Warehouses and factories that move Euro pallets between fixed stations need a driverless low-lift pallet truck. It runs all shift without a driver, on level, smooth, dry indoor floors shared with people on foot. It picks pallets up from the floor, carries them just clear of it and sets them down again. It does not stack. Now and then a person must take over by hand, walking beside the truck or riding on it.

The truck finds its position from the building itself, so its all-round view must clear the load on its own forks. It charges at existing docks, whose brushes meet a 228 x 122 mm contact plate on the truck's right side, centred 475 mm above the floor.

The maker builds industrial vehicles. It has a general metalworking, finishing and assembly shop, and regular suppliers of castings, forgings, gears, plastics, rubber, hydraulics, drives and electronics.

| Need | Target or limit |
|---|---|
| Yearly volume | 150 trucks |
| Payload | 2,000 kg, centred 600 mm from the fork heel |
| Pallet | EN 13698, 1,200 x 800 mm, entered from the 800 mm side; openings 100 mm high and 227.5 mm wide, either side of a 145 mm block |
| Pallet carried above the floor | at least 90 mm |
| Time for a full lift | 5 s at most |
| Speed | 1.4 m/s empty, 1.2 m/s laden |
| Braking distance, laden, from 1.2 m/s | 1.0 m at most, also without power |
| Turning radius, nobody riding | 1,900 mm at most |
| Length, width, height, nobody riding | 2,200 x 1,100 x 2,700 mm at most |
| Empty mass, with battery | 600 kg at most |
| Running time per charge | 6 h |
| Load to see over | 2,000 mm tall, pallet included |
| Rider | up to 100 kg |
| Safety | ISO 3691-4 |

**Design reasoning**

**Two tonnes on a 600 kg truck**

The mass limit settles the layout. A counterbalanced truck would hold the load about 700 mm beyond its front axle. With its own centre of mass 1 m behind that axle, it would need 2,000 × 0.7 / 1.0 = 1,400 kg. So the forks carry their own wheels, and the load sits between these and a drive wheel at the other end.

The drive axle is 1,345 mm from the pivots of the roller bogies with the forks down, and about 1,300 mm with them up. The load centre is 1,070 mm behind the drive axle. Raised, the bogies therefore take 2,000 × 9.81 × 1,070 / 1,300 = 16 kN of payload. With the truck's own share that is about 8.7 kN per fork.

**Getting into the pallet**

Each fork is 170 mm wide and 1,200 mm long, and the pair measures 560 mm outside. That leaves 37.5 mm beside the centre block and 20 mm at the outer blocks. The top is 85 mm high, 15 mm below the pallet's boards. Four 80 mm load rollers run in two rocking bogies. Small plastic rollers and tapered noses guide the entry.

**Lifting heel and tip together**

A 120 mm lift takes the fork top to 205 mm and the pallet's underside to 105 mm. At the heel, a rocker and upper links of equal length form a parallelogram, which keeps the forks level. At the tip, a bracket swings each bogie down.

The raised bogie stands 113 mm behind the bracket's pivot, while the force that swings it acts only 20.4 mm above. That force is 8.7 × 113 / 20.4 = 48 kN per fork. A cylinder in each fork would need a 64 mm bore at 150 bar. With 5 mm walls it would be 74 mm across, in the 79 mm between the fork's top plate and the floor. Instead, cranks on the rocker push a 32 mm rod along each fork, and one cylinder in the body works everything. A torque tube joins the two sides.

Cylinder and forks rise by the same 120 mm, so the payload asks for 19.6 kN, plus fork weight and friction. A 50 mm bore gives 25 kN at 127 bar and 29.5 kN at the 150 bar relief setting. The pump's 4.5 l/min lifts at 38 mm/s, so a full lift takes 3.1 s. A flow valve in the cylinder's port limits the lowering speed, even if the hose bursts.

The linkage pivots use 20 mm pins of 42CrMo4. At the rod ends, 48,000 / (20 × 25) = 96 MPa acts on wound bushes rated at 140 MPa. An M22 screw sets each rod's length, so that welding tolerances do not tilt the forks.

Crossing a 10 mm step laden is estimated to put 105 kN through each rod. That makes 335 MPa in the screw's 20 mm neck. The rod's heads are cut away on one side, and bear 105,000 / (23 × 25) × (1 + 6 × 3.5 / 23) = 349 MPa. S355 yields at 345. So rod and screw are each machined in one piece with their head, from 45 mm bar of quenched and tempered 42CrMo4. At that size its yield of about 650 MPa gives a factor of 1.9. The rod's tapped end bears 248 MPa, and the rod would buckle at π² × 210,000 × 51,500 / 769² = 180 kN, 1.7 times the load.

The pins yield first: at the crank, bending reaches 105,000 × (25 + 4 × 2 + 2 × 15) / 8 / 785 = 1,050 MPa, against a yield of about 750. The bushes there bear 210 MPa, above their rating. Thicker pins and larger bushes are needed before release, and aren't in the model yet.

**One wheel that drives, steers and brakes**

Two driven wheels fixed parallel to the body would turn the truck about a point on their own axle. The load rollers, 1,345 mm away, would skid sideways. One steered wheel avoids this. At 90 degrees it turns the truck about the bogies, and the bumper's corner sweeps a radius of 1,696 mm. Two sprung castors steady the drive end.

The 48 V, 1.5 kW motor passes through the 230 mm tyre. Two spur stages, 107/21 and 79/17, give 23.7:1.

- Speed: 3,000 rpm gives 1.5 m/s.
- Steady running: 2% rolling resistance on 2,500 kg is 490 N, or 56 N m at the wheel, against 105 N m rated.
- Speeding up at 0.5 m/s²: 200 N m, against 300 N m peak.
- Stopping at 1.0 m/s²: 2,500 × 1.0 × 0.115 = 288 N m, which leaves little of that peak.

Without power, a 14 N m spring brake on the motor shaft gives 14 × 23.7 / 0.115 = 2,880 N at the tyre. That stops the laden truck in 0.63 m.

For steering, about 6 kN on a 75 mm tyre scrubs with roughly 0.5 × 6,000 × 0.075 / 4 = 56 N m. A 400 W servo with a 40:1 reducer and a 5:1 gear is rated at 150 N m at the wheel. A 250 mm slewing ring carries the drive unit under the deck.

**A rider on the drive end**

The hood's recess holds a fold-down platform, with two gas springs that fold it when the rider steps off. A rider ahead of the drive wheel unloads the rollers of an empty truck, and full braking could lift them. So the brake has two stages of 6 and 8 N m, and the second closes 1 s late while the platform is down and the forks carry less than 750 kg. The first gives 6 × 23.7 / 0.115 = 1,240 N on about 600 kg, or 2.1 m/s², and stops the truck from 1.4 m/s in 0.7 s. The rollers are estimated to lift at 3.0 m/s², and the 8 N m stage alone would reach 2.7.

With the full load, a late second stage would stretch the stop to 1.2 m. From 750 kg up, both therefore close at once, which again gives 2.1 m/s² at most. Raised forks may carry just an empty pallet, so a pressure sensor in the power pack tells the load: 750 kg adds 37 bar. After a full lift the forks sink 3 mm, off the cylinder's end stop, which could otherwise trap pressure without a load.

A short tiller sends electrical signals only. Travel by hand needs the arm tilted into its middle range, and driverless travel needs it upright.

**Seeing over the load**

A 2,000 mm load on raised forks reaches 2,105 mm. Two 100 x 50 x 3 box posts carry a head with the navigation lidar, whose window starts at 2,320 mm. The truck's top is at 2,390 mm. Safety scanners at the front corners watch the floor. A switching rubber edge runs round the bumper, and range sensors look out of the fork tips. Driverless travel forks first is held to 0.3 m/s.

**Making 150 a year**

Laser-cut plate, bent sheet and sawn sections, welded, suit this volume and need no dedicated tools. Highly loaded plates are S355, most others S235. Deck, ribs and lugs are welded first as an open core, so the steering seats and lift bores can be machined before the walls close it in.

The wheel bracket, 300 a year, joins three pin axes, two ears and a thick cross web in little room. It is investment cast in 42CrMo4, then reamed. The three covers are vacuum-formed ABS, which asks for draft and generous radii. Motors, bearings, tyre, load rollers, castors, power pack, sensors and most electronics are bought.

**Power and moving leads**

Two 25.6 V, 60 Ah batteries hold 3,070 Wh, which lasts 6.8 h at 450 W. The drive unit's leads pass through the middle of the slewing ring, with 230 mm free to twist. Fork leads cross the gap parallel to the links, so their length stays constant. Leads to the head rise inside the posts.

**Assembly and service**

The drive unit is built on the bench and bolted up under the deck. Cylinder, links and fork frame follow, then posts, electrical panel, batteries, tiller and covers, and last the head. With the motor and encoder plugs pulled, the tyre comes off over their sockets. The batteries lie under their own lid.

**Check against the brief**

- Volume: met; no process here depends on a larger one.
- Payload: to be tested, once the linkage pins and bushes are enlarged. They are the weak spot: crossing a 10 mm step laden is estimated to load each rod with 105 kN, which bends the pins past yield. The rod would buckle at 180 kN. The fork heels and lift lugs also need a fatigue test.
- Pallet entry: met, 15 mm above and 20 mm at the outer blocks.
- Carrying height: met, 102 mm once the forks have sunk off the end stop.
- Lift time: met by calculation, 3.1 s.
- Speeds: met by calculation with the drive end leading; the gearing allows 1.5 m/s. Forks first, driverless travel is held to 0.3 m/s.
- Braking distance: to be tested. Calculated 0.72 m under control, 0.63 m on the brake alone and, with a rider on the platform, 2,600 × 1.2² / (2 × 2,880) = 0.65 m. With a rider and just under 750 kg, the late second stage makes it 0.76 m. The tyre must grip with about half its static load. Response time comes on top; the longest of these stops leaves 0.24 / 1.2 = 0.2 s for it. Forks first, a tall load takes about 2,000 × 1.15 × 1.1 / 1.3 = 1.9 kN off the tyre's 6 kN. That stop must be worked out too, and hand travel slowed if the grip falls short.
- Turning radius: met, 1,696 mm. With the platform down its edge sweeps about 2,150 mm.
- Size: met, 1,994 x 960 x 2,390 mm.
- Mass: about 500 kg estimated; to be weighed.
- Running time: 6.8 h calculated, on an assumed mean of 450 W; to be tested. The 24 V units draw up to 11.3 × 24 = 271 W of that, and laden travel takes 490 × 1.2 = 588 W at the wheel. The duty cycle must be settled first, with larger batteries if it asks for more.
- View over the load: met, though two antennas shade narrow sectors.
- Rider: to be tested; the first brake stage gives 2.1 m/s², but the 3.0 m/s² at which the rollers lift is an estimate.
- Charging dock: met; the plate is centred at 475 mm.
- ISO 3691-4: to be assessed. Stop devices feed a two-channel safety controller.

design.py (build123d, millimetres) builds the pieces and their assembly, and ends with product, the parts list, where each made piece names the folder of its shop programs. Part 1 of 6:

FILE: design.py
"""Driverless low-lift pallet truck for 2,000 kg. +x is the drive end, -y the right flank."""
from functools import cache, partial
from math import acos, asin, atan2, cos, degrees, dist, hypot, pi, radians, sin, tan

from build123d import *


# ---- Body
HALF, WALL = 390, 5
REAR, SEAM, FRONT, CORNER = -30, 270, 592, 115
WALL_TOP, SKIRT_Z0, SKIRT_Z1 = 860, 55, 312
INNER = HALF - WALL
VENTS = [((23 - 10 * k, 781 - 28 * k), (113 - 10 * k, 797 - 28 * k)) for k in range(3)]
HOOD_X, HOOD_Z0, HOOD_Z1, LEAN, HOOD_DRAFT, SKIN = 380, 315, 815, 3.5, 1.5, 3
RECESS_HALF, RECESS_V0, RECESS_V1, RECESS_R, RECESS_DEPTH, RECESS_DRAFT = 243, 38, 480, 65, 32, 5
HOOD_SCREW_Y, HOOD_SCREW_V, HOOD_SIDE_SCREW = 258, 12.3, (410, 717)
COVER_Z0, COVER_Z1, COVER_HALF, COVER_X0, COVER_X1, SHOULDER, COVER_DRAFT = 808, 888, 383.5, 166, 557, 55, 3
BOSS_Z, COVER_BOSS, LID_BOSS, LID_CURVE = 891, (484, 281), (128, 35), 420
HOOD_R, HOOD_GAP, NOTCH_R, ARM_NOTCH, PAD_NOTCH, PAD_NOTCH_Y = 60, 3.2, 6.5, (60, 56), (254, 380), 373
FACET, FACET_LEAN, FACET_YAW = (380, 380, 820), 8, 3
STOP_BUTTON, STOP_PITCH, STOP_STUDS = (230, 230), 40, [(-14, -38), (14, -38)]
BRACKET_T, BRACKET_W, BRACKET_BOLTS = 5, 70, [(325, -22), (325, 22)]
SOCKET, SOCKET_SIZE, SOCKET_HOLES = (49, 650), (106, 102), (96, 70)
CONTACT, CONTACT_SIZE, CONTACT_DEPTH, CONTACT_HOLES, GUARD_HOLES = (104, 475), (228, 122), 60, (160, 50), (176, 146)
TAB, TAB_T, TAB_HOLE = (48, 30), 5, 15

# ---- Bumper, scanners and platform
BUMPER_X0, BUMPER_X1, BUMPER_R, BUMPER_Z0, BUMPER_Z1, EDGE_T = 395, 680, 100, 45, 88, 34
EDGE_LEAD, GROMMET_D = (196, 72), 16
SCANNER, GUARD_R, GUARD_Z0, GUARD_Z1, GUARD_T = (610, 332), 62, 152, 200, 4
GUARD_SCREWS_X, GUARD_SCREW_Y, SCANNER_HOLES = (437, 467), 203, [(-5, -36), (28, -22), (28, 22), (-5, 36)]
HINGE, ARM_Y, ARM_T, REST_Z, REST_T, STOP_BOLT_X = (575, 172), 135, 25, 137, 8, 644
CHANNEL, CHANNEL_X, CHANNEL_Z0, CHANNEL_Z1, TAIL_NOTCH = 40, 550, 150, 305, (28, 50)
MAGNET_Z, PLATFORM_SWITCH_Z, NOSE_SCREW_ANGLE, REST_SCREW = 290, 262, 55, (666, -80)
GAS_ANCHOR, GAS_SPACER, GAS_EYE, TAIL, TAIL_ANGLE = (552, 334), 14.5, 10, 42, 255
RIDER_SWITCH, BARREL_REACH = (536, 206), 11.5  # the arm's tail comes within 2 of its face when the platform is trodden down on its stops

# ---- Drive frame
DECK_Z, DECK_T, DECK_X0, DECK_X1, BEAM, BEAM_T = 365, 12, -5, 545, 60, 6
DECK_TOP, DECK_LEADS, JIG_HOLES = DECK_Z + DECK_T, (290, 300), [(x, y) for x in (120, 420) for y in (-330, 330)]
SHELF_Z, SHELF_T, PANEL_X, PANEL_T = 565, 5, 165, 5
BRIDGE_Z, BRIDGE_T, PAD_T, PAD_TOP = 800, 8, 10, 868
CASTOR, CASTOR_Z, CASTOR_D, CASTOR_TRAIL, CASTOR_HOLES = (502, 265), 150, 100, 30, (96, 96)
PUMP, PUMP_Z, PUMP_FACE, PUMP_PITCH, PUMP_HOLES, VALVE_X = (430, -275), 575, 375, 60, (92, 92), 24
LOAD_SENSOR, LOAD_SENSOR_TOP = (82, -30), 26  # its socket, from the pump block's middle
BATTERY, BATTERY_SIZE, BATTERY_HOLES = (67, 205), (178, 260, 220), (130, 282)
STAY_X0, STAY_X1, STAY_Z, STAY_T, CLIP_T, CLIP_REACH = 282, 346, 530, 4, 1.5, 8

# ---- Forks. They enter an EN 13698 Euro pallet: openings 227.5 x 100 beside a block of 145.
FORK_Y, FORK_W, FORK_Z, FORK_T, FORK_BEND = 195, 170, 85, 6, 10
HEEL, TIP, NOSE_X, NOSE_HALF = -80, -1280, -1150, 58
BULKHEAD_T, BULKHEAD_TOP, KNEE, LIFT, LIFT_LUG_DEPTH = 10, 680, (-13, 240), 120, 50
HEEL_LEDGE, HEEL_WEB_TILT, HEEL_WEB_RISE, REAMER_WAY = 182, 21, 27, 26  # lifted, the ledge stays under the cross beam; the webs lie along the rocker's back, 3 clear
HEEL_TIE, HEEL_TIE_T, HEEL_TIE_Z = (-59, -19), 15, 225  # the forks' leads pass behind webs and ties
ROLLER_D, ROLLER_W, ROLLER_PITCH, ENTRY = 80, 64, 104, (-1115, 42)
TIP_SENSOR_X, HEEL_SENSOR, SENSOR_PITCH = -1254, (0, 60), 28  # the heel sensor looks at the pallet's middle block
FORK_BAR, FORK_BAR_X, NOSE_Z, TIP_T, SHUTTER_X, SHUTTER_HALF = (25, 50), (-765, -180), 36, 25, -37, 65
FORK_LEADS, LEAD_TUBE, LEAD_TUBE_X = [(-153, -153), (153, 153), (128, 70)], (FORK_Y - 73, 71), (-1130, -180)  # leads: y at the panel and at the bulkhead

# ---- Lift linkage (x, z)
ROCKER_FRAME, ROCKER_FORK, CRANK = (197, 160), (-35, 100), (-24.8, 58)
LINK_RISE, FLAG = 311, (34, 92, 112, 10.5)  # a link's switch flags: start, crest, end, and their face's distance from the fork pin
LINK_FRAME, LINK_FORK = [(x, z + LINK_RISE) for x, z in (ROCKER_FRAME, ROCKER_FORK)]
PIVOT, EAR, BOGIE = (-795, 33), (-794, 62), (-955, ROLLER_D / 2)
RAM_FOOT, RAM_HEAD, RAM_ROD_D = (25, 405), (25, 675), 45
PIN_D, PIN_FLOAT = 19.97, 1.2  # 20 f7; room at each circlip for a shim that takes up the weldments' widths
PIN, EYE, BUSH, RIB_T, LINK_T, LINK_GAP, LUG_T, LUG_GAP, DOUBLER_T = 20, 20.1, 24, 25, 15, 29, 12, 48, 12
TUBE_AT, TUBE_D, ROD_D, ROD_HEAD, ROD_END, ROD_THREAD, ROD_PITCH, EAR_GAP, SHIM_T = 130, 45, 32, 70, 108, 22, 1.5, 27, 1.5
LINK_SPAN, LUG_SPAN, FORK_SPAN, BOGIE_SPAN = LINK_GAP + 2 * LINK_T, LUG_GAP + 2 * LUG_T, FORK_W - 2 * FORK_T, 116
LINK_LENGTH, ROD_LENGTH, BRACKET_LENGTH = dist(ROCKER_FORK, ROCKER_FRAME), dist(EAR, CRANK), dist(PIVOT, BOGIE)

# ---- Drive unit. Its pieces lie along the axle (local z), with local x up.
STEER_X, WHEEL_D, WHEEL_W, RIM_D, BARREL_D, STATOR_D = 390, 230, 75, 180, 110, 90
FIRST_STAGE, SECOND_STAGE, GEAR_CENTRES = (1.5, 21, 107), (2, 17, 79), 96  # module, pinion, wheel
YOKE_S, YOKE_T, YOKE_R, YOKE_TOP, YOKE_HALF, FOOT_S = 74, 20, 100, 197, 72, 34
BARREL_S0, BELL_S, INNER_S, COVER_S, BRAKE_S = -70, -86, 40, 135, 178
CASE_S, CASE_DEPTH = YOKE_S + YOKE_T, 22
BRAKE_D, BRAKE_DISC, BRAKE_SINK, BRAKE_SWITCH_S = 116, 84, 7, 160
SPIGOT_S, BARREL_SEAL = YOKE_S + 6, (17, 35, 7)
MOTOR_SOCKET, SOCKET_FLANGE, MOTOR_PLUG_S, MOTOR_PLUG_R, ENCODER_PLUG_R = (40, 0), 4, -155, 84, 72
STEER_STAGE, STEER_GEAR_Z, STEER_GEAR_T, RING_D = (2.5, 20, 100), WHEEL_D / 2 + YOKE_TOP, 25, 250
STEER_CENTRES, STEER_ANGLE, STEER_STOP, PEG_R = 150, 45, 95, 78
RING_Z, RING_SEAT, RING_RECESS, PILOT_SEAT = STEER_GEAR_Z + STEER_GEAR_T, RING_D + 0.1, 2, 60.03
REDUCER_H, REDUCER_HOLES, SERVO_HOLES, ENCODER_HOLES = 120, (72, 72), (50, 50), (56, 56)

# ---- Posts and head
POST_X, POST, POST_T, POST_Z0, POST_Z1 = 320, (100, 50), 3, 560, 1840
POST_Y, GUSSET, GUSSET_T = HALF + POST[1] / 2, (35, 45), 6
POST_BOLTS = [(POST_X + dx, z) for dx in (-34, 34) for z in (809, 854)]
PLUG_BOLTS = [(POST_X + dx, POST_Z0 + 12.5) for dx in (-25, 25)]
POST_CABLES = [(POST_X, z) for z in (660, 700, 740)]
HEAD_X0, HEAD_X1, HEAD_HALF, HEAD_T, FLOOR_Z, FLOOR_T, HEAD_Z1 = 198, 462, 440, 2, 1846, 4, 2192
HEAD_Z0 = FLOOR_Z + FLOOR_T
FACE_HALF, BEVEL, ROOF_SLOPE, NOTCH_HALF, NOTCH_Z, NOTCH_SLOPE = 397, 37, 65, 124, 2118, 40
FLANGE_Y, FLANGE_X1, STRAP_H, HEAD_BOLTS = 480, 438, 28, [(x, 466) for x in (214, 318, 422)]
STRIP = ((343, 2112), (281, 1930))
SOUNDER, SOUNDER_PCD, LAMP_X, LAMP_PITCH = (308, 2042), 76, 318, 180
LIDAR_X, LIDAR_Z, LIDAR_PCD, ANTENNA = 305, 2290, 120, (316, 335)
SLOT_Z, FAN, FAN_HOLES = 1936, (347, -255), (71.5, 71.5)
SIDE_LIGHT, FRONT_LIGHT, REAR_LIGHT, HEAD_SCANNER, REAR_CAMERA_X = (228, 418), (415, -135), (245, -330), (412, 100), 345
REAR_CAMERA_LEAD = (REAR_CAMERA_X + 22, -52)
BOARD, BOARD_SIZE, BOARD_HOLES, RADIO = (290, 220), (120, 80), (110, 70), (260, -130)
WIDE_PLUGS, SMALL_PLUGS = [(36 * k, 30) for k in (-1, 0, 1)], [(12 * k - 42, -30) for k in range(8)]  # on the light board
SCREEN_X0, SCREEN_X1, SCREEN_Y0, SCREEN_Z0, SCREEN_Z1, SCREEN, SCREEN_HOLES = 312, 352, 140, 1605, 1800, (252, 1697), (200, 128)
SCREEN_LEAD_X, SCREEN_PLUGS, BUTTON_Z, BUTTON_PITCH = 330, [(336, 1680), (336, 1720)], 1730, 84

# ---- Tiller
TILLER_X, TILLER_PIVOT, TILLER_BASE_Z, TILLER_TOP, TILLER_RANGE = 354, (364, 1062), 1000, 1200, 80
TILLER_TURN = 75  # gives the wheel's full lock, and keeps the lowered head off the posts
TILLER_HALF, CHEEK_T, CAM_T, TILLER_LUG_T = 24, 4, 4, 6  # half the room between the cheeks
TILLER_LUG_Y = TILLER_HALF - CAM_T - 0.5 - TILLER_LUG_T  # the lugs' inner faces
CAM_R, CAM_HUB, CAM_TRACK, CAM_ANGLE = 32, 14, 26, -67
DRIVE_ZONE, PARK_ZONE = (16, 69), (-15, 10)  # the tilts at which each cam covers its switch; with neither covered the brake closes
NECK_D, NECK_Z0, COLUMN_D, TILLER_PEG_R, COLLAR_PCD = 90, 822, 30, 38, 118
SPRING_TOP, SPRING_FOOT, SPRING_D, SPRING_WIRE, SPRING_PIN_HOLE = (346, 1040), (354, 894), 26, 3.6, 7.96

X, Y, Z = Vector(1, 0, 0), Vector(0, 1, 0), Vector(0, 0, 1)
SIDES = (-1, 1)  # right, left
CUT, KEEP = Mode.SUBTRACT, Mode.INTERSECT


# ======== Sketching helpers

def place(origin, z=Z, x=None):
    """A place with that origin, z axis and x axis."""
    return Location(Plane(origin, x_dir=x, z_dir=z))


def side(y, t, at=(0, 0)):
    """For a plate sketched in (x, z), t thick and centred on y."""
    return place((at[0], y + t / 2, at[1]), -Y, X)


def across(x, y=0, z=0):
    """For a plate sketched in (y, z) that stands from x forward."""
    return place((x, y, z), X, Y)


def slope(a, b):
    return degrees(atan2(b[1] - a[1], b[0] - a[0]))


def polar(r, angle, centre=(0, 0)):
    return (centre[0] + r * cos(radians(angle)), centre[1] + r * sin(radians(angle)))


def ring(pcd, n, start=0, centre=(0, 0)):
    return [polar(pcd / 2, start + 360 * k / n, centre) for k in range(n)]


def grid(size, centre=(0, 0)):
    """The four corners of a rectangle."""
    return [(centre[0] + i * size[0] / 2, centre[1] + j * size[1] / 2) for i, j in ((-1, -1), (1, -1), (1, 1), (-1, 1))]


def pair(pitch, centre=(0, 0), angle=0):
    return ring(pitch, 2, angle, centre)


def face_up(edges):
    face = Face(Wire(edges))
    return face if face.normal_at().Z > 0 else -face


def outline(*corners):
    """A face through corners (x, y) or (x, y, radius)."""
    points, ends = [Vector(c[0], c[1]) for c in corners], []
    for k, corner in enumerate(corners):
        p = points[k]
        u, v = (points[k - 1] - p).normalized(), (points[(k + 1) % len(points)] - p).normalized()
        r, half = corner[2] if len(corner) > 2 else 0, acos(max(-1, min(1, u.dot(v)))) / 2
        ends.append((p + u * r / tan(half), p + (u + v).normalized() * (r / sin(half) - r), p + v * r / tan(half)) if r else (p, None, p))
    edges = []
    for (a, middle, b), following in zip(ends, ends[1:] + ends[:1]):
        if middle is not None:
            edges.append(Edge.make_three_point_arc(a, middle, b))
        if (following[0] - b).length > 1e-6:
            edges.append(Edge.make_line(b, following[0]))
    return face_up(edges)


def rect(size, centre=(0, 0), r=0):
    return outline(*[(*p, r) for p in grid(size, centre)])


def area(x0, x1, y0, y1, r=0):
    return rect((x1 - x0, y1 - y0), ((x0 + x1) / 2, (y0 + y1) / 2), r)


def disc(d, centre=(0, 0)):
    return face_up([Edge.make_circle(d / 2, Plane((*centre, 0)))])


def hull(*circles):
    """The outline that a belt takes round circles (x, y, r), listed anticlockwise."""
    following = circles[1:] + circles[:1]
    ways = [slope(a, b) - degrees(acos((a[2] - b[2]) / dist(a[:2], b[:2]))) for a, b in zip(circles, following)]
    edges = []
    for k, (a, b) in enumerate(zip(circles, following)):
        sweep = (ways[k] - ways[k - 1]) % 360
        edges.append(Edge.make_three_point_arc(*[polar(a[2], ways[k - 1] + f * sweep, a) for f in (0, 0.5, 1)]))
        edges.append(Edge.make_line(polar(a[2], ways[k], a), polar(b[2], ways[k], b)))
    return face_up(edges)


def slot(a, b, width):
    return hull((*a, width / 2), (*b, width / 2))


def mirrored(half):
    """Corners of one half, and their mirror image across the sketch's y axis."""
    return [*half, *[(-c[0], *c[1:]) for c in reversed(half)]]


def strip(path, t):
    """The section of a bent sheet. path: (x, y) or (x, y, inner radius); the metal lies on its left."""
    points = [Vector(c[0], c[1]) for c in path]
    normals = [Z.cross((b - a).normalized()) for a, b in zip(points, points[1:])]
    near, far = [], []
    for k, (corner, p) in enumerate(zip(path, points)):
        m, n = normals[max(k - 1, 0)], normals[min(k, len(normals) - 1)]
        q, r, left = p + (m + n) * t / (1 + m.dot(n)), corner[2] if len(corner) > 2 else 0, m.cross(n).Z > 0
        near.append((p.X, p.Y, r and r + t * left))
        far.append((q.X, q.Y, r and r + t * (not left)))
    return outline(*near, *reversed(far))


def teeth(module, count, backlash=0.15):
    """An involute spur gear, 20 degrees, with a tooth on +x."""
    pitch = module * count / 2
    base, tip, root = pitch * cos(radians(20)), pitch + module, pitch - 1.25 * module
    involute = lambda r: tan(acos(min(base / r, 1))) - acos(min(base / r, 1))
    half = lambda r: degrees(pi / 2 / count - backlash / 2 / pitch + involute(pitch) - involute(r))
    start = max(base, root + 0.4 * module)
    radii, foot, edges = (start, (start + tip) / 2, tip), half(start) + degrees(0.2 * module / root), []
    for k in range(count):
        a, b = 360 * k / count, 360 * (k + 1) / count
        edges += [Edge.make_line(polar(root, a - foot), polar(start, a - half(start))),
                  Edge.make_three_point_arc(*[polar(r, a - half(r)) for r in radii]),
                  Edge.make_line(polar(tip, a - half(tip)), polar(tip, a + half(tip))),
                  Edge.make_three_point_arc(*[polar(r, a + half(r)) for r in reversed(radii)]),
                  Edge.make_line(polar(start, a + half(start)), polar(root, a + foot)),
                  Edge.make_line(polar(root, a + foot), polar(root, b - foot))]
    return face_up(edges)


# ======== Features, used inside BuildPart

def pad(face, z0, z1, on=Plane.XY, mode=Mode.ADD, taper=0):
    """Extrudes a sketch from z0 to z1 of a plane."""
    on = on if isinstance(on, Plane) else Plane(on)
    extrude(on.offset(z0) * face, amount=z1 - z0, dir=on.z_dir, mode=mode, taper=taper)


def block(x0, x1, y0, y1, z0, z1, r=0, mode=Mode.ADD):
    pad(area(x0, x1, y0, y1, r), z0, z1, mode=mode)


def holes(d, spots, z0=-50, z1=50, on=Plane.XY):
    on = on if isinstance(on, Plane) else Plane(on)
    add([Solid.make_cylinder(d / 2, z1 - z0, Plane(on.from_local_coords((*p[:2], z0)), z_dir=on.z_dir)) for p in spots], mode=CUT)


def bores(d, spots, z0, z1, on=Plane.XY):
    """Reamed holes with a lead-in at both mouths."""
    on = on if isinstance(on, Plane) else Plane(on)
    for p in spots:
        spin((0, z0), (d + 1, z0), (d, z0 + 0.5), (d, z1 - 0.5), (d + 1, z1), (0, z1), mode=CUT, on=on.location * Pos(*p))


def seat_mouth(d, spot, z, way):
    """The lead-in of a seat that is sunk from z along way."""
    spin((0, z), (d + 1, z), (d, z + 0.5 * way), (0, z + 0.5 * way), mode=CUT, on=Pos(*spot))


def countersinks(m, spots, z, on=Plane.XY, way=-1):
    """90 degree countersinks for ISO 10642 screws of size m, sunk from z along way."""
    on = on if isinstance(on, Plane) else Plane(on)
    add([Solid.make_cone(1.12 * m, 0.5 * m, 0.62 * m, Plane(on.from_local_coords((*p, z)), z_dir=on.z_dir * way)) for p in spots], mode=CUT)


def spin(*profile, mode=Mode.ADD, on=Plane.XY):
    """Revolves a profile of (diameter, z) or (diameter, z, radius) about z."""
    on = on if isinstance(on, Plane) else Plane(on)
    section = on.location * Plane.XZ.location * outline(*[(p[0] / 2, *p[1:]) for p in profile])
    add(Solid.revolve(section, 360, Axis(on.origin, on.z_dir)), mode=mode)


def sleeve(bore, outside, z0, z1, mode=Mode.ADD):
    spin((bore, z0), (outside, z0), (outside, z1), (bore, z1), mode=mode)


def flange(on, a, b, angle, r, t):
    """The plane of a flange that leaves a sheet to the left of its edge a-b: x along the edge, y outward."""
    lift = t + r if angle > 0 else -r
    return Plane(on.location * Pos(*a) * Rot(0, 0, slope(a, b)) * Pos(0, 0, lift) * Rot(angle, 0, 0) * Pos(0, 0, -lift))


def bend(on, a, b, angle, r, t):
    """Adds the bend for such a flange, and gives the flange's plane."""
    edge = on.location * Pos(*a) * Rot(0, 0, slope(a, b))
    axis = Axis((edge * Pos(0, 0, t + r if angle > 0 else -r)).position, Plane(edge).x_dir * (1 if angle > 0 else -1))
    add(Solid.revolve(edge * Plane.XZ.location * area(0, dist(a, b), 0, t), abs(angle), axis))
    return flange(on, a, b, angle, r, t)


def tray(size, depth, t):
    """Adds an open box of that outside size, with its bottom on z = 0."""
    corners = grid((size[0] - 4 * t, size[1] - 4 * t))
    pad(outline(*corners), 0, t)
    for a, b in zip(corners[1:] + corners[:1], corners):
        a, b = [polar(t / 2, slope(p, q), p) for p, q in ((a, b), (b, a))]
        pad(area(0, dist(a, b), 0, depth - 2 * t), 0, t, bend(Plane.XY, a, b, 90, t, t))


SIDE = Plane((0, 0, 0), x_dir=X, z_dir=-Y)  # sketches in (x, z)
END = Plane((0, 0, 0), x_dir=Y, z_dir=X)  # sketches in (y, z)

# ---- Places and hole patterns that several pieces share
HOOD_FACE = Plane(Pos(FRONT, 0, HOOD_Z0) * Rot(0, -LEAN, 0) * END.location)  # x across, y up the face, z outward
HOOD_FRONT_HALF = HALF - 5.5


def hood_flank(s):
    """The outer face of the hood's side s, with its origin under the side screw and z outward."""
    y = HOOD_FRONT_HALF - HOOD_FACE.to_local_coords(Vector(HOOD_SIDE_SCREW[0], 0, HOOD_SIDE_SCREW[1])).Z * tan(radians(HOOD_DRAFT))
    normal = Y * s * cos(radians(HOOD_DRAFT)) + HOOD_FACE.z_dir * sin(radians(HOOD_DRAFT))
    return Plane((HOOD_SIDE_SCREW[0], s * y, HOOD_SIDE_SCREW[1]), x_dir=Z.cross(normal) * s, z_dir=normal)


SCANNERS = [Pos(SCANNER[0], s * SCANNER[1], GUARD_Z1) * Rot(0, 0, s * 25) for s in SIDES]
AXLE = place((STEER_X, 0, WHEEL_D / 2), Y, Z)
LAYSHAFT = (GEAR_CENTRES, 0)
BARREL_BOLTS, WHEEL_GEAR_BOLTS, BELL_BOLTS = ring(84, 6, 30), ring(135, 8, 22.5), ring(100, 4, 45)
INNER_BOLTS = [polar(92.5, a) for a in (-35, 35, -150, -95, 95, 150)]
CASE_BOLTS = [polar(89.5, a, LAYSHAFT) for a in (-95, -22, 22, 95)] + [polar(54, a) for a in (-120, 120)]
CASE_DOWELS = [polar(89.5, -65, LAYSHAFT), polar(54, 180)]
BRAKE_BOLTS, ENCODER_BOLTS, MOTOR_LEADS, MOTOR_SOCKET_BOLTS = ring(102, 3, 60), pair(66, angle=90), (36, 0), pair(38, MOTOR_SOCKET, 90)
ENCODER_SOCKET = Rot(0, 0, 60) * across(0, 0, 11)
TYRE_BOLTS, TYRE_FLANGE = ring(160, 8, 22.5), 6
COVER_NIPPLE, BREATHER, YOKE_NIPPLE, DRAIN, OVERFLOW = (85, 40), (155, -35), polar(74, 125), polar(74, 180), polar(72, 20)
YOKE_BOLTS, FOOT_BOLTS = [(x, YOKE_S + YOKE_T / 2) for x in (-57, -19, 19, 57)], [(s * 48, 48) for s in SIDES]
INNER_RING_BOLTS, OUTER_RING_BOLTS = ring(134, 8, 22.5), ring(224, 8, 22.5)
STEER_MOTOR, STEER_ENCODER = [polar(STEER_CENTRES, a, (STEER_X, 0)) for a in (STEER_ANGLE, -STEER_ANGLE)]
REDUCER_AT, ENCODER_AT = Pos(*STEER_MOTOR, DECK_TOP), Pos(*STEER_ENCODER, DECK_TOP)
LIFT_SWITCH = (32, FORK_Y + (LINK_SPAN - LINK_T) / 2)  # the left upper link's flags come level with their faces, 2.5 away
LIFT_SWITCHES = [Pos(*LIFT_SWITCH, DECK_TOP), place((*LIFT_SWITCH, SHELF_Z), -Z, X)]
STEER_SWITCHES = [Pos(STEER_X, 0, DECK_TOP) * Rot(0, 0, s * (180 - STEER_STOP)) * Pos(PEG_R, -s * 30.5) * Rot(0, 0, 90) for s in SIDES]  # end on to the peg: 8.3 away at full lock, 1.5 at the stop
HEIGHT_ENCODER, SWITCH_PITCH, HEIGHT_PITCH = (-40, -100), 24, 64
WIRE_ANCHOR = (-42, HEIGHT_ENCODER[1], 660)  # 235 of free wire when lowered: the forks' arc draws it 2 degrees aside at most
PANEL_BOLTS = [(y, 590) for y in (-352, 38, 352)] + [(s * 352, 780) for s in SIDES]
PANEL_GROMMETS = [(s * 120, 838) for s in SIDES]
UNITS = {  # on the electrical panel: centre (y, z); width, height, depth; columns and rows of sockets
    "Computer": ((245, 765), (190, 110, 55), (6, 2)), "Safety controller": ((57, 765), (170, 90, 75), (9, 4)),
    "Ethernet switch": ((-86, 774), (100, 70, 32), (4, 2)), "Converter": ((-209, 779), (130, 80, 40), (6, 1)),
    "Brake module": ((-86, 697), (100, 24, 50), (3, 1)), "Diode module": ((-209, 692), (100, 30, 30), (4, 1)),
    "Traction drive": ((255, 610), (150, 110, 55), (5, 2)), "Steering drive": ((110, 610), (120, 85, 40), (5, 1)),
    "Fuse box": ((-55, 610), (160, 90, 35), (5, 2)), "Busbar": ((0, 515), (210, 26, 20), (7, 1))}
CONTACTOR = ((56, 70, 70), (2, 2))
CONTACTORS = {name: (centre, *CONTACTOR) for name, centre in (("line", (-311, 610)), ("pump", (-243, 610)), ("dock", (-175, 610)), ("socket", (-311, 765)))}
TILLER_STOPS = [polar(TILLER_PEG_R, s * (TILLER_TURN + 2 * degrees(asin(6.5 / TILLER_PEG_R)))) for s in SIDES]
TILLER_FLUSH, TILLER_ENCODER_BOLTS = pair(2 * TILLER_PEG_R), pair(52, angle=90)
TILLER_SWITCH = polar(CAM_TRACK, CAM_ANGLE)  # its face is 1 from the cam and 5 from the cheek
GRIP_BOLTS = [(TILLER_PIVOT[0] + dx, TILLER_TOP - 17) for dx in (-10, 16)]
ROOF = Plane((0, 0, HEAD_Z1 - HEAD_T))
ROOF_EDGES = {s: [(x, s * (FACE_HALF - 1)) for x in (HEAD_X0, HEAD_X1 - 4)[::s]] for s in SIDES}
ROOF_FLANKS = {s: flange(ROOF, *ROOF_EDGES[s], -ROOF_SLOPE, HEAD_T, HEAD_T) for s in SIDES}
ROOF_FLANK = (HEAD_HALF - FACE_HALF + 1 - 2 * HEAD_T) / cos(radians(ROOF_SLOPE))
LAMPS = [ROOF_FLANKS[s].location * Pos(abs(LAMP_X - ROOF_EDGES[s][0][0]), ROOF_FLANK / 2, HEAD_T) * Rot(0, 0, 90 - 90 * s) for s in SIDES]
HEAD_FACE = Plane(across(HEAD_X1 - HEAD_T))
NOTCH_EDGE = ((2 - NOTCH_HALF, NOTCH_Z), (NOTCH_HALF - 2, NOTCH_Z))
NOTCH = flange(HEAD_FACE, *NOTCH_EDGE, -NOTCH_SLOPE, HEAD_T, HEAD_T)
TOP_CAMERA, TOP_CAMERA_PITCH = NOTCH.location * Pos(NOTCH_HALF - 2, 62, HEAD_T), 80
STRIPS = [HEAD_FACE.location * Pos(s * (STRIP[0][0] + STRIP[1][0]) / 2, (STRIP[0][1] + STRIP[1][1]) / 2) * Rot(0, 0, 90 - s * (90 - slope(*STRIP[::-1]))) for s in SIDES]
STRIP_L = round(dist(*STRIP))
BACK_BOLTS = [(s * (HEAD_HALF - HEAD_T - TAB_HOLE), z) for s in SIDES for z in (1885, 2075)]
SIDE_LIGHTS = [place((SIDE_LIGHT[0], s * SIDE_LIGHT[1], POST_Z1), -Z, Y * s) for s in SIDES]
LIGHT_PITCH, CAMERA_PITCH = 36, 60
CAMERA_BRACKETS = [Pos(HEAD_X1 - 31, 0, HEAD_Z0), place((REAR_CAMERA_X, 0, FLOOR_Z), -Z, -X)]
SPOT_LIGHTS = [place((*FRONT_LIGHT, FLOOR_Z), -Z, X), place((*REAR_LIGHT, FLOOR_Z), -Z, -X)]
CAMERA_RISE = SLOT_Z - HEAD_Z0


def spots(at, points, z=0):
    """Where points of a placed sketch lie."""
    return [tuple((at * Pos(*p, z)).position) for p in points]


def clip(d, under, normal, toward):
    """The place of a P-clip's screw. Its lead, d across, passes over the point under, which lies toward that side of the screw."""
    return place(Vector(under) - toward * (d / 2 + CLIP_REACH), normal, toward)


def feet(places, on=Plane.XY):
    """Where places stand in a sketch."""
    return [tuple(on.to_local_coords(at.position))[:2] for at in places]


ENCODER_LEAD, BRAKE_LEAD = (-16, 0), (14, 10)  # beside the motor's lead on the steering axis
GEAR_CLIPS = [clip(12, (0, -100, STEER_GEAR_Z), -Z, -X), clip(6, (ENCODER_LEAD[0], -100, STEER_GEAR_Z), -Z, X), clip(6, (90, BRAKE_LEAD[1], STEER_GEAR_Z), -Z, Y)]
STAY_CLIP = clip(20, (STAY_X1 - 12, 0, STAY_Z), Z, Y)
PANEL_CLIPS = [clip(6, (PANEL_X + PANEL_T, y, 500), X, Y * y / abs(y)) for y, _ in FORK_LEADS]
BULKHEAD_CLIPS = [clip(6, (HEEL + BULKHEAD_T, y, z), X, Y * y / abs(y)) for _, y in FORK_LEADS for z in (102, 370)]
NOSE_SCREW = Pos(SCANNER[0], -SCANNER[1]) * Rot(0, 0, -NOSE_SCREW_ANGLE) * across(GUARD_R)


def unit_holes(size, centre=(0, 0)):
    """The two or four fixing holes of a unit on the panel."""
    return pair(size[1] + 14, centre, 90) if size[0] < 105 else grid((size[0] - 20, size[1] + 14), centre)


def unit_sockets(size, sockets):
    columns, rows = sockets
    return [((k + 0.5 - columns / 2) * size[0] / columns, 13 + 18 * row - size[1] / 2) for row in range(rows) for k in range(columns)]


# ======== Body: walls, skirt and covers

def side_wall():
    pad(outline((REAR, 38, 4), (140, 38, 20), (168, 60, 20), (SEAM - 1, 60), (SEAM - 1, WALL_TOP), (115, WALL_TOP, 450), (REAR, HOOD_Z1, 4)), 0, WALL)
    for a, b in VENTS:
        pad(slot(a, b, 7), 0, WALL, mode=CUT)


def make_right_wall():
    with BuildPart() as p:
        side_wall()
        pad(rect((84, 84), SOCKET, 6), 0, WALL, mode=CUT)
        holes(5.5, grid(SOCKET_HOLES, SOCKET))
        holes(5, grid(GUARD_HOLES, CONTACT))
        holes(44, [CONTACT])
    return p.part


def make_left_wall():
    with BuildPart() as p:
        side_wall()  # vents as on the right
    return p.part


def make_rear_wall():
    with BuildPart() as p:
        pad(outline((280, 60), (INNER, 60), (INNER, COVER_Z0 - 0.5), (46, COVER_Z0 - 0.5, 5), (46, SHELF_Z - 3, 5), (245, SHELF_Z - 3, 8), (245, 400, 8), (280, 365, 8)), 0, 3)
    return p.part


def body_plan():
    return outline((SEAM, -HALF), (FRONT, -HALF, CORNER), (FRONT, HALF, CORNER), (SEAM, HALF))


def make_skirt():
    with BuildPart() as p:
        pad(strip([(SEAM, -HALF), (FRONT, -HALF, CORNER - WALL), (FRONT, HALF, CORNER - WALL), (SEAM, HALF)], WALL), SKIRT_Z0, PAD_TOP)
        pad(outline((HOOD_X - HOOD_GAP, SKIRT_Z1, HOOD_R + HOOD_GAP), (700, SKIRT_Z1), (700, 900), (HOOD_X - HOOD_GAP, 900)), -400, 400, SIDE, CUT)
        for s in SIDES:
            centre = (FRONT - CORNER, s * (HALF - CORNER))
            pad(outline(centre, polar(200, s * 3, centre), polar(200, s * 48, centre)), 100, GUARD_Z1, mode=CUT)  # scanner recess
            pad(rect((CHANNEL + 0.1, 400), (s * ARM_Y, CHANNEL_Z0 + 200)), 560, 600, END, CUT)  # platform slot
            holes(18, [(0, 243)], CORNER - 8, CORNER + 2, Pos(*centre) * Rot(0, 0, s * 47) * END.location)  # lifting hook's hole
        holes(9, POST_BOLTS + PLUG_BOLTS, -400, 400, SIDE)
        holes(25, POST_CABLES, -400, 400, SIDE)
        holes(5, [(x, (GUARD_Z0 + GUARD_Z1) / 2) for x in GUARD_SCREWS_X], -400, 400, SIDE)
        holes(5, [(s * GUARD_SCREW_Y, (GUARD_Z0 + GUARD_Z1) / 2) for s in SIDES], 560, 600, END)
        holes(20, [(0, 200)], 560, 600, END)  # sight hole
        holes(GROMMET_D, [EDGE_LEAD], 560, 600, END)  # for the bumper's lead
    return p.part


def hood_body(inset):
    """The hood's form, longer than the hood at all open ends, and inset under its outer face."""
    half, reach = HOOD_FRONT_HALF - inset * (1 - tan(radians(HOOD_DRAFT))), 260
    plan = outline(*mirrored([(half, inset, CORNER - inset), (half + (reach - inset) * tan(radians(HOOD_DRAFT)), reach)]))
    with BuildPart() as p:
        pad(plan, -50, 560, HOOD_FACE.location * Rot(-90, 0, 0))
        wider = inset * tan(radians(45 - RECESS_DRAFT / 2))
        size = (2 * (RECESS_HALF + wider), RECESS_V1 - RECESS_V0 + 2 * wider)
        pad(rect(size, (0, -(RECESS_V0 + RECESS_V1) / 2), RECESS_R + wider), inset, RECESS_DEPTH + inset, HOOD_FACE.location * Rot(180, 0, 0), CUT, taper=RECESS_DRAFT)
        depth = lambda e: -HOOD_FACE.to_local_coords(e.center()).Z
        inside = [e for e in p.edges() if abs(e.center().Y) < RECESS_HALF + 10 and 20 < HOOD_FACE.to_local_coords(e.center()).Y < 500]
        lip, floor = [[e for e in inside if abs(depth(e) - d) < 0.01] for d in (inset, RECESS_DEPTH + inset)]
        fillet(lip, 7 - inset)
        fillet(floor, 5 + inset)
    return p.part


def make_hood():
    with BuildPart() as p:
        add(hood_body(0))
        add(hood_body(SKIN), mode=CUT)
        pad(outline((HOOD_X, HOOD_Z0, HOOD_R), (700, HOOD_Z0), (700, HOOD_Z1), (HOOD_X, HOOD_Z1)), -400, 400, SIDE, KEEP)
        for s in SIDES:
            pad(rect((ARM_NOTCH[0], 2 * ARM_NOTCH[1]), (s * ARM_Y, HOOD_Z0), NOTCH_R), 500, 600, END, CUT)  # notch for the platform's arm
            holes(9, [(0, 0)], -10, 10, hood_flank(s))
        holes(9, [(s * HOOD_SCREW_Y, HOOD_SCREW_V) for s in SIDES], -10, 10, HOOD_FACE)
    return p.part


def bosses(centres, inset):
    for c in centres:
        spin((0, 840), (92 - 2.1 * inset, 840), (58 - 1.45 * inset, BOSS_Z - inset, 7 - inset), (0, BOSS_Z - inset), on=Pos(*c))


def top_cover_body(inset):
    """The top cover's form, longer than the cover at its open ends."""
    flare = 20 * tan(radians(COVER_DRAFT)) - inset
    x1, half, r = COVER_X1 + flare, COVER_HALF + flare, CORNER - 4 + flare
    with BuildPart() as p:
        pad(outline((60, -half), (x1, -half, r), (x1, half, r), (60, half)), COVER_Z0 - 20, COVER_Z1 - inset, taper=COVER_DRAFT)
        fillet([e for e in p.edges().group_by(Axis.Z)[-1] if e.center().X > 100], SHOULDER - inset)
        for s in SIDES:  # the flat ahead of each post
            facet = Pos(FACET[0], s * FACET[1], FACET[2]) * Rot(0, 0, -s * FACET_YAW) * Rot(s * (FACET_LEAN - 90), 0, 0)
            pad(rect((700, 200)), -inset, 40, facet, CUT)
        bosses([(COVER_BOSS[0], s * COVER_BOSS[1]) for s in SIDES], inset)
    return p.part


def make_top_cover():
    with BuildPart() as p:
        add(top_cover_body(0))
        add(top_cover_body(SKIN), mode=CUT)
        block(COVER_X0, 600, -400, 400, COVER_Z0, 900, mode=KEEP)
        for s in SIDES:
            pad(rect((PAD_NOTCH[1] - PAD_NOTCH[0], 60), (sum(PAD_NOTCH) / 2, s * (PAD_NOTCH_Y + 30)), NOTCH_R), 800, 900, mode=CUT)  # clears the post pad
        holes(NECK_D + 4, [(TILLER_X, 0)], 860, 900)
        holes(25, [STOP_BUTTON], 860, 900)
        holes(5.5, ring(COLLAR_PCD, 3, 0, (TILLER_X, 0)), 860, 900)
        holes(12, [(COVER_BOSS[0], s * COVER_BOSS[1]) for s in SIDES], 860, 900)
    return p.part


def make_battery_lid():
    with BuildPart() as p:
        add(lid_body(0))
        add(lid_body(SKIN), mode=CUT)
        block(-100, COVER_X0 - 2, -400, 400, COVER_Z0, 900, mode=KEEP)
        holes(12, [(LID_BOSS[0], s * LID_BOSS[1]) for s in SIDES], 860, 900)
    return p.part


def lid_body(inset):
    """The lid's form: the top cover's section, swept down toward the forks."""
    flare = lambda z: COVER_HALF - inset - (z - COVER_Z0) * tan(radians(COVER_DRAFT))
    section = outline(*mirrored([(flare(700), 700), (flare(COVER_Z1 - inset), COVER_Z1 - inset, SHOULDER - inset)]))
    with BuildPart() as p:
        revolve(END.offset(COVER_X0) * section, Axis((COVER_X0, 0, COVER_Z1 - LID_CURVE), -Y), 45)
        pad(section, COVER_X0, COVER_X0 + 30, END)
        back = lambda z: REAR + inset + (z - COVER_Z0) * tan(radians(COVER_DRAFT))
        pad(outline((back(COVER_Z0 - 20), COVER_Z0 - 20), (300, COVER_Z0 - 20), (300, 900), (back(900), 900)), -400, 400, SIDE, KEEP)
        fillet([e for e in p.faces().sort_by(Axis.X)[0].edges() if e.center().Z > COVER_Z0 - 19], 10 - inset)
        pad(rect((50 - 2 * inset, 130 - 2 * inset), (LID_BOSS[0], 0), 24 - inset), 860, BOSS_Z - inset)
        fillet(p.edges().group_by(Axis.Z)[-1], 5 - inset)
    return p.part


def make_cover_washer():
    with BuildPart() as p:
        spin((9, 0), (46, 0), (46, 2), (44, 3), (9, 3))
    return p.part


def make_cover_bracket():  # bears the top cover's rear; the left one carries the stop switch
    with BuildPart() as p:
        top, switch = COVER_Z1 - SKIN, (STOP_BUTTON[0], 0)
        pad(strip([(190, top - BRACKET_T), (290, top - BRACKET_T, BRACKET_T), (290, BRIDGE_Z, BRACKET_T), (340, BRIDGE_Z)], BRACKET_T), -BRACKET_W / 2, BRACKET_W / 2, SIDE)
        holes(6.6, BRACKET_BOLTS, BRIDGE_Z, top)
        holes(22.5, [switch], BRIDGE_Z, top)
        holes(5.5, pair(STOP_PITCH, switch), BRIDGE_Z, top)
        countersinks(5, pair(STOP_PITCH, switch), top)
    return p.part


def make_tab():
    with BuildPart() as p:
        pad(area(-TAB_HOLE, TAB[0] - TAB_HOLE, -TAB[1] / 2, TAB[1] / 2, 2), 0, TAB_T)
        holes(5, [(0, 0)])
    return p.part


def make_switch_tab():  # holds a rider switch behind the platform's channel
    with BuildPart() as p:
        root = CHANNEL_X - RIDER_SWITCH[0]
        pad(outline((-9, -9, 8), (root, -14), (root, 14), (-9, 9, 8)), -TAB_T, 0)
        holes(8, [(0, 0)])
    return p.part


def make_wire_tab():  # anchors the lift encoder's wire high on the bulkhead
    with BuildPart() as p:
        root, half = HEEL + BULKHEAD_T - WIRE_ANCHOR[0], TAB[1] / 2
        pad(outline((root, -half), (7.5, -half, 6), (7.5, half, 6), (root, half)), 0, TAB_T)
        holes(5, [(0, 0)])
    return p.part


def make_contact_tray():
    with BuildPart() as p:
        tray((CONTACT_SIZE[0] + 4, CONTACT_SIZE[1] + 4), CONTACT_DEPTH - 3, 2)
        holes(6.6, grid(CONTACT_HOLES), -1, 3)
        pad(rect((110, 60), r=8), 0, 2, mode=CUT)
    return p.part


def make_contact_back():
    with BuildPart() as p:
        pad(rect((CONTACT_SIZE[0] + 6, CONTACT_SIZE[1] + 40), r=6), 0, 3)
        pad(rect((200, 96), r=8), 0, 3, mode=CUT)
        holes(5.5, grid(GUARD_HOLES))
    return p.part


# ======== Bumper, scanner guards and platform

def bumper_path(out):
    half, x, r = HALF + out, BUMPER_X1 - 3 + out, BUMPER_R
    return [(BUMPER_X0, -half), (x, -half, r), (x, half, r), (BUMPER_X0, half)]


def make_bumper_band():
    with BuildPart() as p:
        pad(strip(bumper_path(3), 3), BUMPER_Z0, BUMPER_Z1)
        holes(10, [EDGE_LEAD], BUMPER_X1 - 5, BUMPER_X1, END)
    return p.part


def make_bumper_plate():
    with BuildPart() as p:
        pad(outline((530, -HALF - 3), (BUMPER_X1, -HALF - 3, BUMPER_R + 3), (BUMPER_X1, HALF + 3, BUMPER_R + 3), (530, HALF + 3)), 0, 4)
        pad(body_plan(), 0, 4, mode=CUT)
    return p.part


def make_platform_rest():
    with BuildPart() as p:
        half, foot = ARM_Y + 35, BUMPER_Z1 + 4
        pad(strip([(half, foot), (half, REST_Z, 15), (-half, REST_Z, 15), (-half, foot)], REST_T), FRONT, BUMPER_X1 - 6, END)
        holes(10, [(STOP_BOLT_X, s * ARM_Y) for s in SIDES], 120, 150)
        holes(5, [REST_SCREW], 120, 150)
    return p.part


def guard_path():
    y, x = -HALF - GUARD_T, SCANNER[0] + GUARD_R * tan(radians(67.5))
    return [(GUARD_SCREWS_X[0] - 12, y), (x, y, GUARD_R - GUARD_T), (FRONT + GUARD_T, y + x - FRONT - GUARD_T, GUARD_T), (FRONT + GUARD_T, 14 - GUARD_SCREW_Y)]


def make_guard_band():
    with BuildPart() as p:
        pad(strip(guard_path(), GUARD_T), (GUARD_Z0 - GUARD_Z1) / 2, (GUARD_Z1 - GUARD_Z0) / 2)
        holes(6, [(x, 0) for x in GUARD_SCREWS_X], 380, 400, SIDE)
        holes(6, [(-GUARD_SCREW_Y, 0)], 580, 600, END)
        holes(5, [(0, 0)], -GUARD_T - 1, 1, NOSE_SCREW)
    return p.part


def make_guard_top():
    with BuildPart() as p:
        start, (x, y, _), end, _ = guard_path()
        pad(outline((520, y), (x, y, GUARD_R), (FRONT + GUARD_T, end[1]), (520, end[1])), -GUARD_T / 2, GUARD_T / 2)
        pad(outline((SEAM, -HALF - 1), (FRONT + 1, -HALF - 1, CORNER + 1), (FRONT + 1, 0), (SEAM, 0)), -5, 5, mode=CUT)
        holes(5.5, spots(SCANNERS[0], SCANNER_HOLES))
    return p.part


def make_platform_plate():
    with BuildPart() as p:
        half, v0, v1, r = RECESS_HALF - 8, RECESS_V0 + 8, RECESS_V1 - 8, RECESS_R - 8
        tongue = [(ARM_Y - 24, v0, 3), (ARM_Y - 24, -1, 3), (ARM_Y + 24, -1, 3), (ARM_Y + 24, v0, 3)]
        pad(outline(*mirrored([*tongue, (half, v0, r), (half, v1, r)])), 0, 3)
        pad(rect((114, 26), (0, 400), 8), 0, 3, mode=CUT)  # grip
    return p.part


GAS_PIN = polar(TAIL, TAIL_ANGLE, HINGE)
GAS_LENGTH, GAS_Y = dist(GAS_ANCHOR, GAS_PIN), ARM_Y + ARM_T / 2 + GAS_SPACER + 0.25 + GAS_EYE / 2


def make_platform_arm():
    with BuildPart() as p:
        on_face = lambda v, n: tuple(HOOD_FACE.from_local_coords((0, v, n)))[::2]
        x, z = HINGE
        tail = [(*polar(10, TAIL_ANGLE + s * 90, polar(TAIL + 10, TAIL_ANGLE, HINGE)), 9) for s in SIDES]  # the gas spring's crank
        pad(outline((x - 12, z, 20), *tail, (x + 12, z - 4, 20), (x + 12, on_face(33, -3)[1]), on_face(40, -3), on_face(455, -3), on_face(455, -23), on_face(20, -23), (x - 12, CHANNEL_Z1)), 0, ARM_T)
        bores(12, [HINGE], 0, ARM_T)
        holes(10, [GAS_PIN])
    return p.part


def make_gas_spring_lug():
    with BuildPart() as p:
        x, z = GAS_ANCHOR
        pad(outline((DECK_X1 - 35, DECK_Z), (x - 14, z - 10, 9), (x + 10, z - 10, 9), (x + 10, z + 8, 9), (DECK_X1, DECK_Z)), 0, LUG_T)
        holes(10, [GAS_ANCHOR])
    return p.part


def tread_outline():
    return area(13 - RECESS_HALF, RECESS_HALF - 13, RECESS_V0 + 14, RECESS_V1 - 14, RECESS_R - 13)


def make_platform_tread():
    with BuildPart() as p:
        pad(tread_outline(), 0, 3)
    return p.part


def make_platform_mat():
    with BuildPart() as p:
        pad(tread_outline(), 0, 3)
    return p.part


def make_platform_channel():
    with BuildPart() as p:
        block(-CHANNEL / 2, CHANNEL / 2, 0, CHANNEL, CHANNEL_Z0, CHANNEL_Z1)
        block(5 - CHANNEL / 2, CHANNEL / 2 - 5, 5, CHANNEL, CHANNEL_Z0, CHANNEL_Z1, mode=CUT)
        holes(12, [(HINGE[0] - CHANNEL_X, HINGE[1])], on=END)
        holes(5, [(0, MAGNET_Z)], -6, 1, SIDE)
        holes(8, [(0, PLATFORM_SWITCH_Z)], -6, 1, SIDE)
        pad(rect((TAIL_NOTCH[0], 2 * TAIL_NOTCH[1]), (0, CHANNEL_Z0), NOTCH_R), -6, 1, SIDE, CUT)
    return p.part

# ======== Forks

def make_fork():
    with BuildPart() as p:
        flat, x1 = FORK_W / 2 - FORK_T - FORK_BEND, HEEL + BULKHEAD_T
        half = [(x1, flat), (NOSE_X - 7, flat), (NOSE_X - 7, FORK_W / 2 - 1.5, 2), (TIP, NOSE_HALF, 20)]
        pad(outline(*half, *[(c[0], -c[1], *c[2:]) for c in reversed(half)]), 0, FORK_T)
        drop = lambda z: FORK_Z - FORK_T - FORK_BEND - z
        edge = [(NOSE_X, 0), (x1, 0), (x1, drop(28)), (-420, drop(28), 200), (-700, drop(11), 200), (-880, drop(11), 200), (-1060, drop(26), 200), (NOSE_X, drop(26))]
        for s in SIDES:
            ends = [(x, s * flat) for x in (NOSE_X, x1)[::s]]
            web = bend(Plane.XY, *ends, -90, FORK_BEND, FORK_T)
            along = lambda c: (s * (c[0] - ends[0][0]), *c[1:])
            pad(outline(*map(along, edge)), 0, FORK_T, web)
            holes(32, [along((PIVOT[0], drop(PIVOT[1])))], -1, 7, web)
            holes(6.6, [along((ENTRY[0], drop(ENTRY[1])))], -1, 7, web)
            countersinks(6, [along((ENTRY[0], drop(ENTRY[1])))], FORK_T, web)
            pad(slot((-822, s * 33), (-782, s * 33), 12), 0, FORK_T, mode=CUT)  # sight slot
        pad(rect((166, 84), (BOGIE[0] - 5, 0), 14), 0, FORK_T, mode=CUT)  # roller window
        pad(rect((54, 84), (-678, 0), 6), 0, FORK_T, mode=CUT)  # inspection window
        holes(4.5, pair(SENSOR_PITCH, (TIP_SENSOR_X, 0), 90), -1, 7)
        countersinks(4, pair(SENSOR_PITCH, (TIP_SENSOR_X, 0), 90), FORK_T)
    return p.part


def make_fork_nose():
    with BuildPart() as p:
        pad(strip([(NOSE_X - 1.5, FORK_W / 2), (TIP, NOSE_HALF, 14), (TIP, -NOSE_HALF, 14), (NOSE_X - 1.5, -FORK_W / 2)], FORK_T), NOSE_Z, FORK_Z - FORK_T)
        pad(rect((34, 20), (0, 62), 4), TIP - 1, TIP + 10, END, CUT)  # sensor window
    return p.part


def make_fork_tip():  # backs the nose against knocks
    with BuildPart() as p:
        root, end = (NOSE_X - 1.5, FORK_W / 2), (TIP, NOSE_HALF)
        way = slope(root, end)
        back = polar(FORK_T, way + 90, root)
        front = polar(108, way, back)
        half = [(*back, 4), (*front, 4), (front[0], 26, 4), (TIP_SENSOR_X + 22, 26, 8)]
        pad(outline(*half, *[(c[0], -c[1], c[2]) for c in reversed(half)]), 0, TIP_T)
    return p.part


def make_fork_bar():  # stiffens the fork between heel and wheel bracket
    with BuildPart() as p:
        pad(rect(FORK_BAR), *FORK_BAR_X)
    return p.part


def make_lead_tube():  # keeps the tip sensor's lead off the rollers
    with BuildPart() as p:
        sleeve(7, 10, *LEAD_TUBE_X)
    return p.part


# ======== Posts and head

def post():
    pad(rect(POST, r=2 * POST_T), POST_Z0, POST_Z1)
    pad(rect((POST[0] - 2 * POST_T, POST[1] - 2 * POST_T), r=POST_T), POST_Z0, POST_Z1, mode=CUT)
    local = lambda points: [(x - POST_X, z) for x, z in points]
    holes(14, local(POST_BOLTS), 0, 30, SIDE)
    holes(9, local(POST_BOLTS + PLUG_BOLTS), -30, 0, SIDE)
    holes(25, local(POST_CABLES), -30, 0, SIDE)


def make_right_post():
    with BuildPart() as p:
        post()
    return p.part


def make_left_post():
    with BuildPart() as p:
        post()
        holes(14, [(POST_X - SCREEN_LEAD_X, SCREEN[1])], -30, 0, SIDE)  # to the screen
        holes(3, pair(BUTTON_PITCH, (0, BUTTON_Z), 90), -60, 0, END)
        holes(14, [(0, BUTTON_Z)], -60, 0, END)
    return p.part


def make_post_sleeve():  # keeps the screw from crushing the post
    with BuildPart() as p:
        sleeve(9, 14, 0, POST[1] - POST_T)
    return p.part


def make_post_plug():
    with BuildPart() as p:
        pad(rect((POST[0] - 2 * POST_T - 0.6, POST[1] - 2 * POST_T - 0.6), (0, 0.3), 4), 0, 25)
        holes(8, [(x - POST_X, z - POST_Z0) for x, z in PLUG_BOLTS], -25, -4, SIDE)
        holes(20, [(0, 0)])  # drain
    return p.part


def mast_holes(s):
    holes(9, [(x, s * y) for x, y in HEAD_BOLTS])
    pad(rect((84, 34), (POST_X, s * POST_Y), 8), -10, 10, mode=CUT)
    holes(6.6, pair(LIGHT_PITCH, (SIDE_LIGHT[0], s * SIDE_LIGHT[1])))
    holes(GROMMET_D, [(SIDE_LIGHT[0], s * SIDE_LIGHT[1])])


def make_post_flange():
    with BuildPart() as p:
        pad(area(HEAD_X0, FLANGE_X1, HALF - 10, FLANGE_Y, 6), 0, FLOOR_Z - POST_Z1)
        mast_holes(1)
    return p.part


def make_post_gusset():
    with BuildPart() as p:
        (reach, height), toe = GUSSET, GUSSET_T
        pad(outline((0, 0), (0, -height), (toe, -height), (reach, -toe), (reach, 0)), 0, GUSSET_T)
    return p.part


def make_head_strap():  # doubles the foot of the head's side wall over the bolted flange
    with BuildPart() as p:
        pad(area(HEAD_X0, HEAD_X1 - 35, HEAD_Z0, HEAD_Z0 + STRAP_H), 0, FLOOR_T)
    return p.part


def make_head_floor():
    with BuildPart() as p:
        half = [(HEAD_X0, FLANGE_Y, 6), (FLANGE_X1, FLANGE_Y, 6), (FLANGE_X1, HEAD_HALF - 8), (HEAD_X1, FACE_HALF + 1)]
        pad(outline(*half, *[(c[0], -c[1], *c[2:]) for c in reversed(half)]), 0, FLOOR_T)
        for s in SIDES:
            mast_holes(s)
        for dx in range(-27, 28, 9):  # grille of the fan
            pad(slot(*pair(2 * (35 ** 2 - dx ** 2) ** 0.5, (FAN[0] + dx, FAN[1]), 90), 6), 0, FLOOR_T, mode=CUT)
        holes(4, grid(FAN_HOLES, FAN) + pair(116, RADIO, 90))
        holes(3, grid(BOARD_HOLES, BOARD))
        for c in (FRONT_LIGHT, REAR_LIGHT, HEAD_SCANNER):
            holes(6.6, pair(LIGHT_PITCH, c, 90))
            holes(GROMMET_D, [c])
        for at in CAMERA_BRACKETS:
            holes(4, spots(at, pair(40, (-24, 0), 90)))
        holes(GROMMET_D, [REAR_CAMERA_LEAD])
    return p.part


def make_head_shell():
    with BuildPart() as p:
        x1 = HEAD_X1 - 4
        pad(area(HEAD_X0, x1, 1 - FACE_HALF, FACE_HALF - 1), 0, HEAD_T, ROOF)
        pad(area(x1, HEAD_X1 - HEAD_T, 17 - FACE_HALF, FACE_HALF - 17), 0, HEAD_T, ROOF)  # meets the face
        pad(area(HEAD_X1 - 64, HEAD_X1, -NOTCH_HALF, NOTCH_HALF), 0, HEAD_T, ROOF, CUT)
        for s in SIDES:
            flank = bend(ROOF, *ROOF_EDGES[s], -ROOF_SLOPE, HEAD_T, HEAD_T)
            u0, u1, u2 = [abs(x - ROOF_EDGES[s][0][0]) for x in (HEAD_X0, x1, HEAD_X1 - 35)]
            pad(outline((u0, 0), (u1, 0), (u2, ROOF_FLANK), (u0, ROOF_FLANK)), 0, HEAD_T, flank)
            wall = bend(flank, (min(u0, u2), ROOF_FLANK), (max(u0, u2), ROOF_FLANK), ROOF_SLOPE - 90, HEAD_T, HEAD_T)
            pad(area(0, abs(u2 - u0), 0, wall.origin.Z - HEAD_Z0), 0, HEAD_T, wall)
        for at in LAMPS:
            holes(5.5, pair(LAMP_PITCH), -3, 1, at)
            holes(12, [(0, 0)], -3, 1, at)
        holes(66, [SOUNDER], -450, 450, SIDE)
        holes(4.5, ring(SOUNDER_PCD, 4, 45, SOUNDER), -450, 450, SIDE)
        holes(10.5, [(ANTENNA[0], s * ANTENNA[1]) for s in SIDES], -1, 3, ROOF)
        holes(40, [(LIDAR_X, 0)], -1, 3, ROOF)
    return p.part
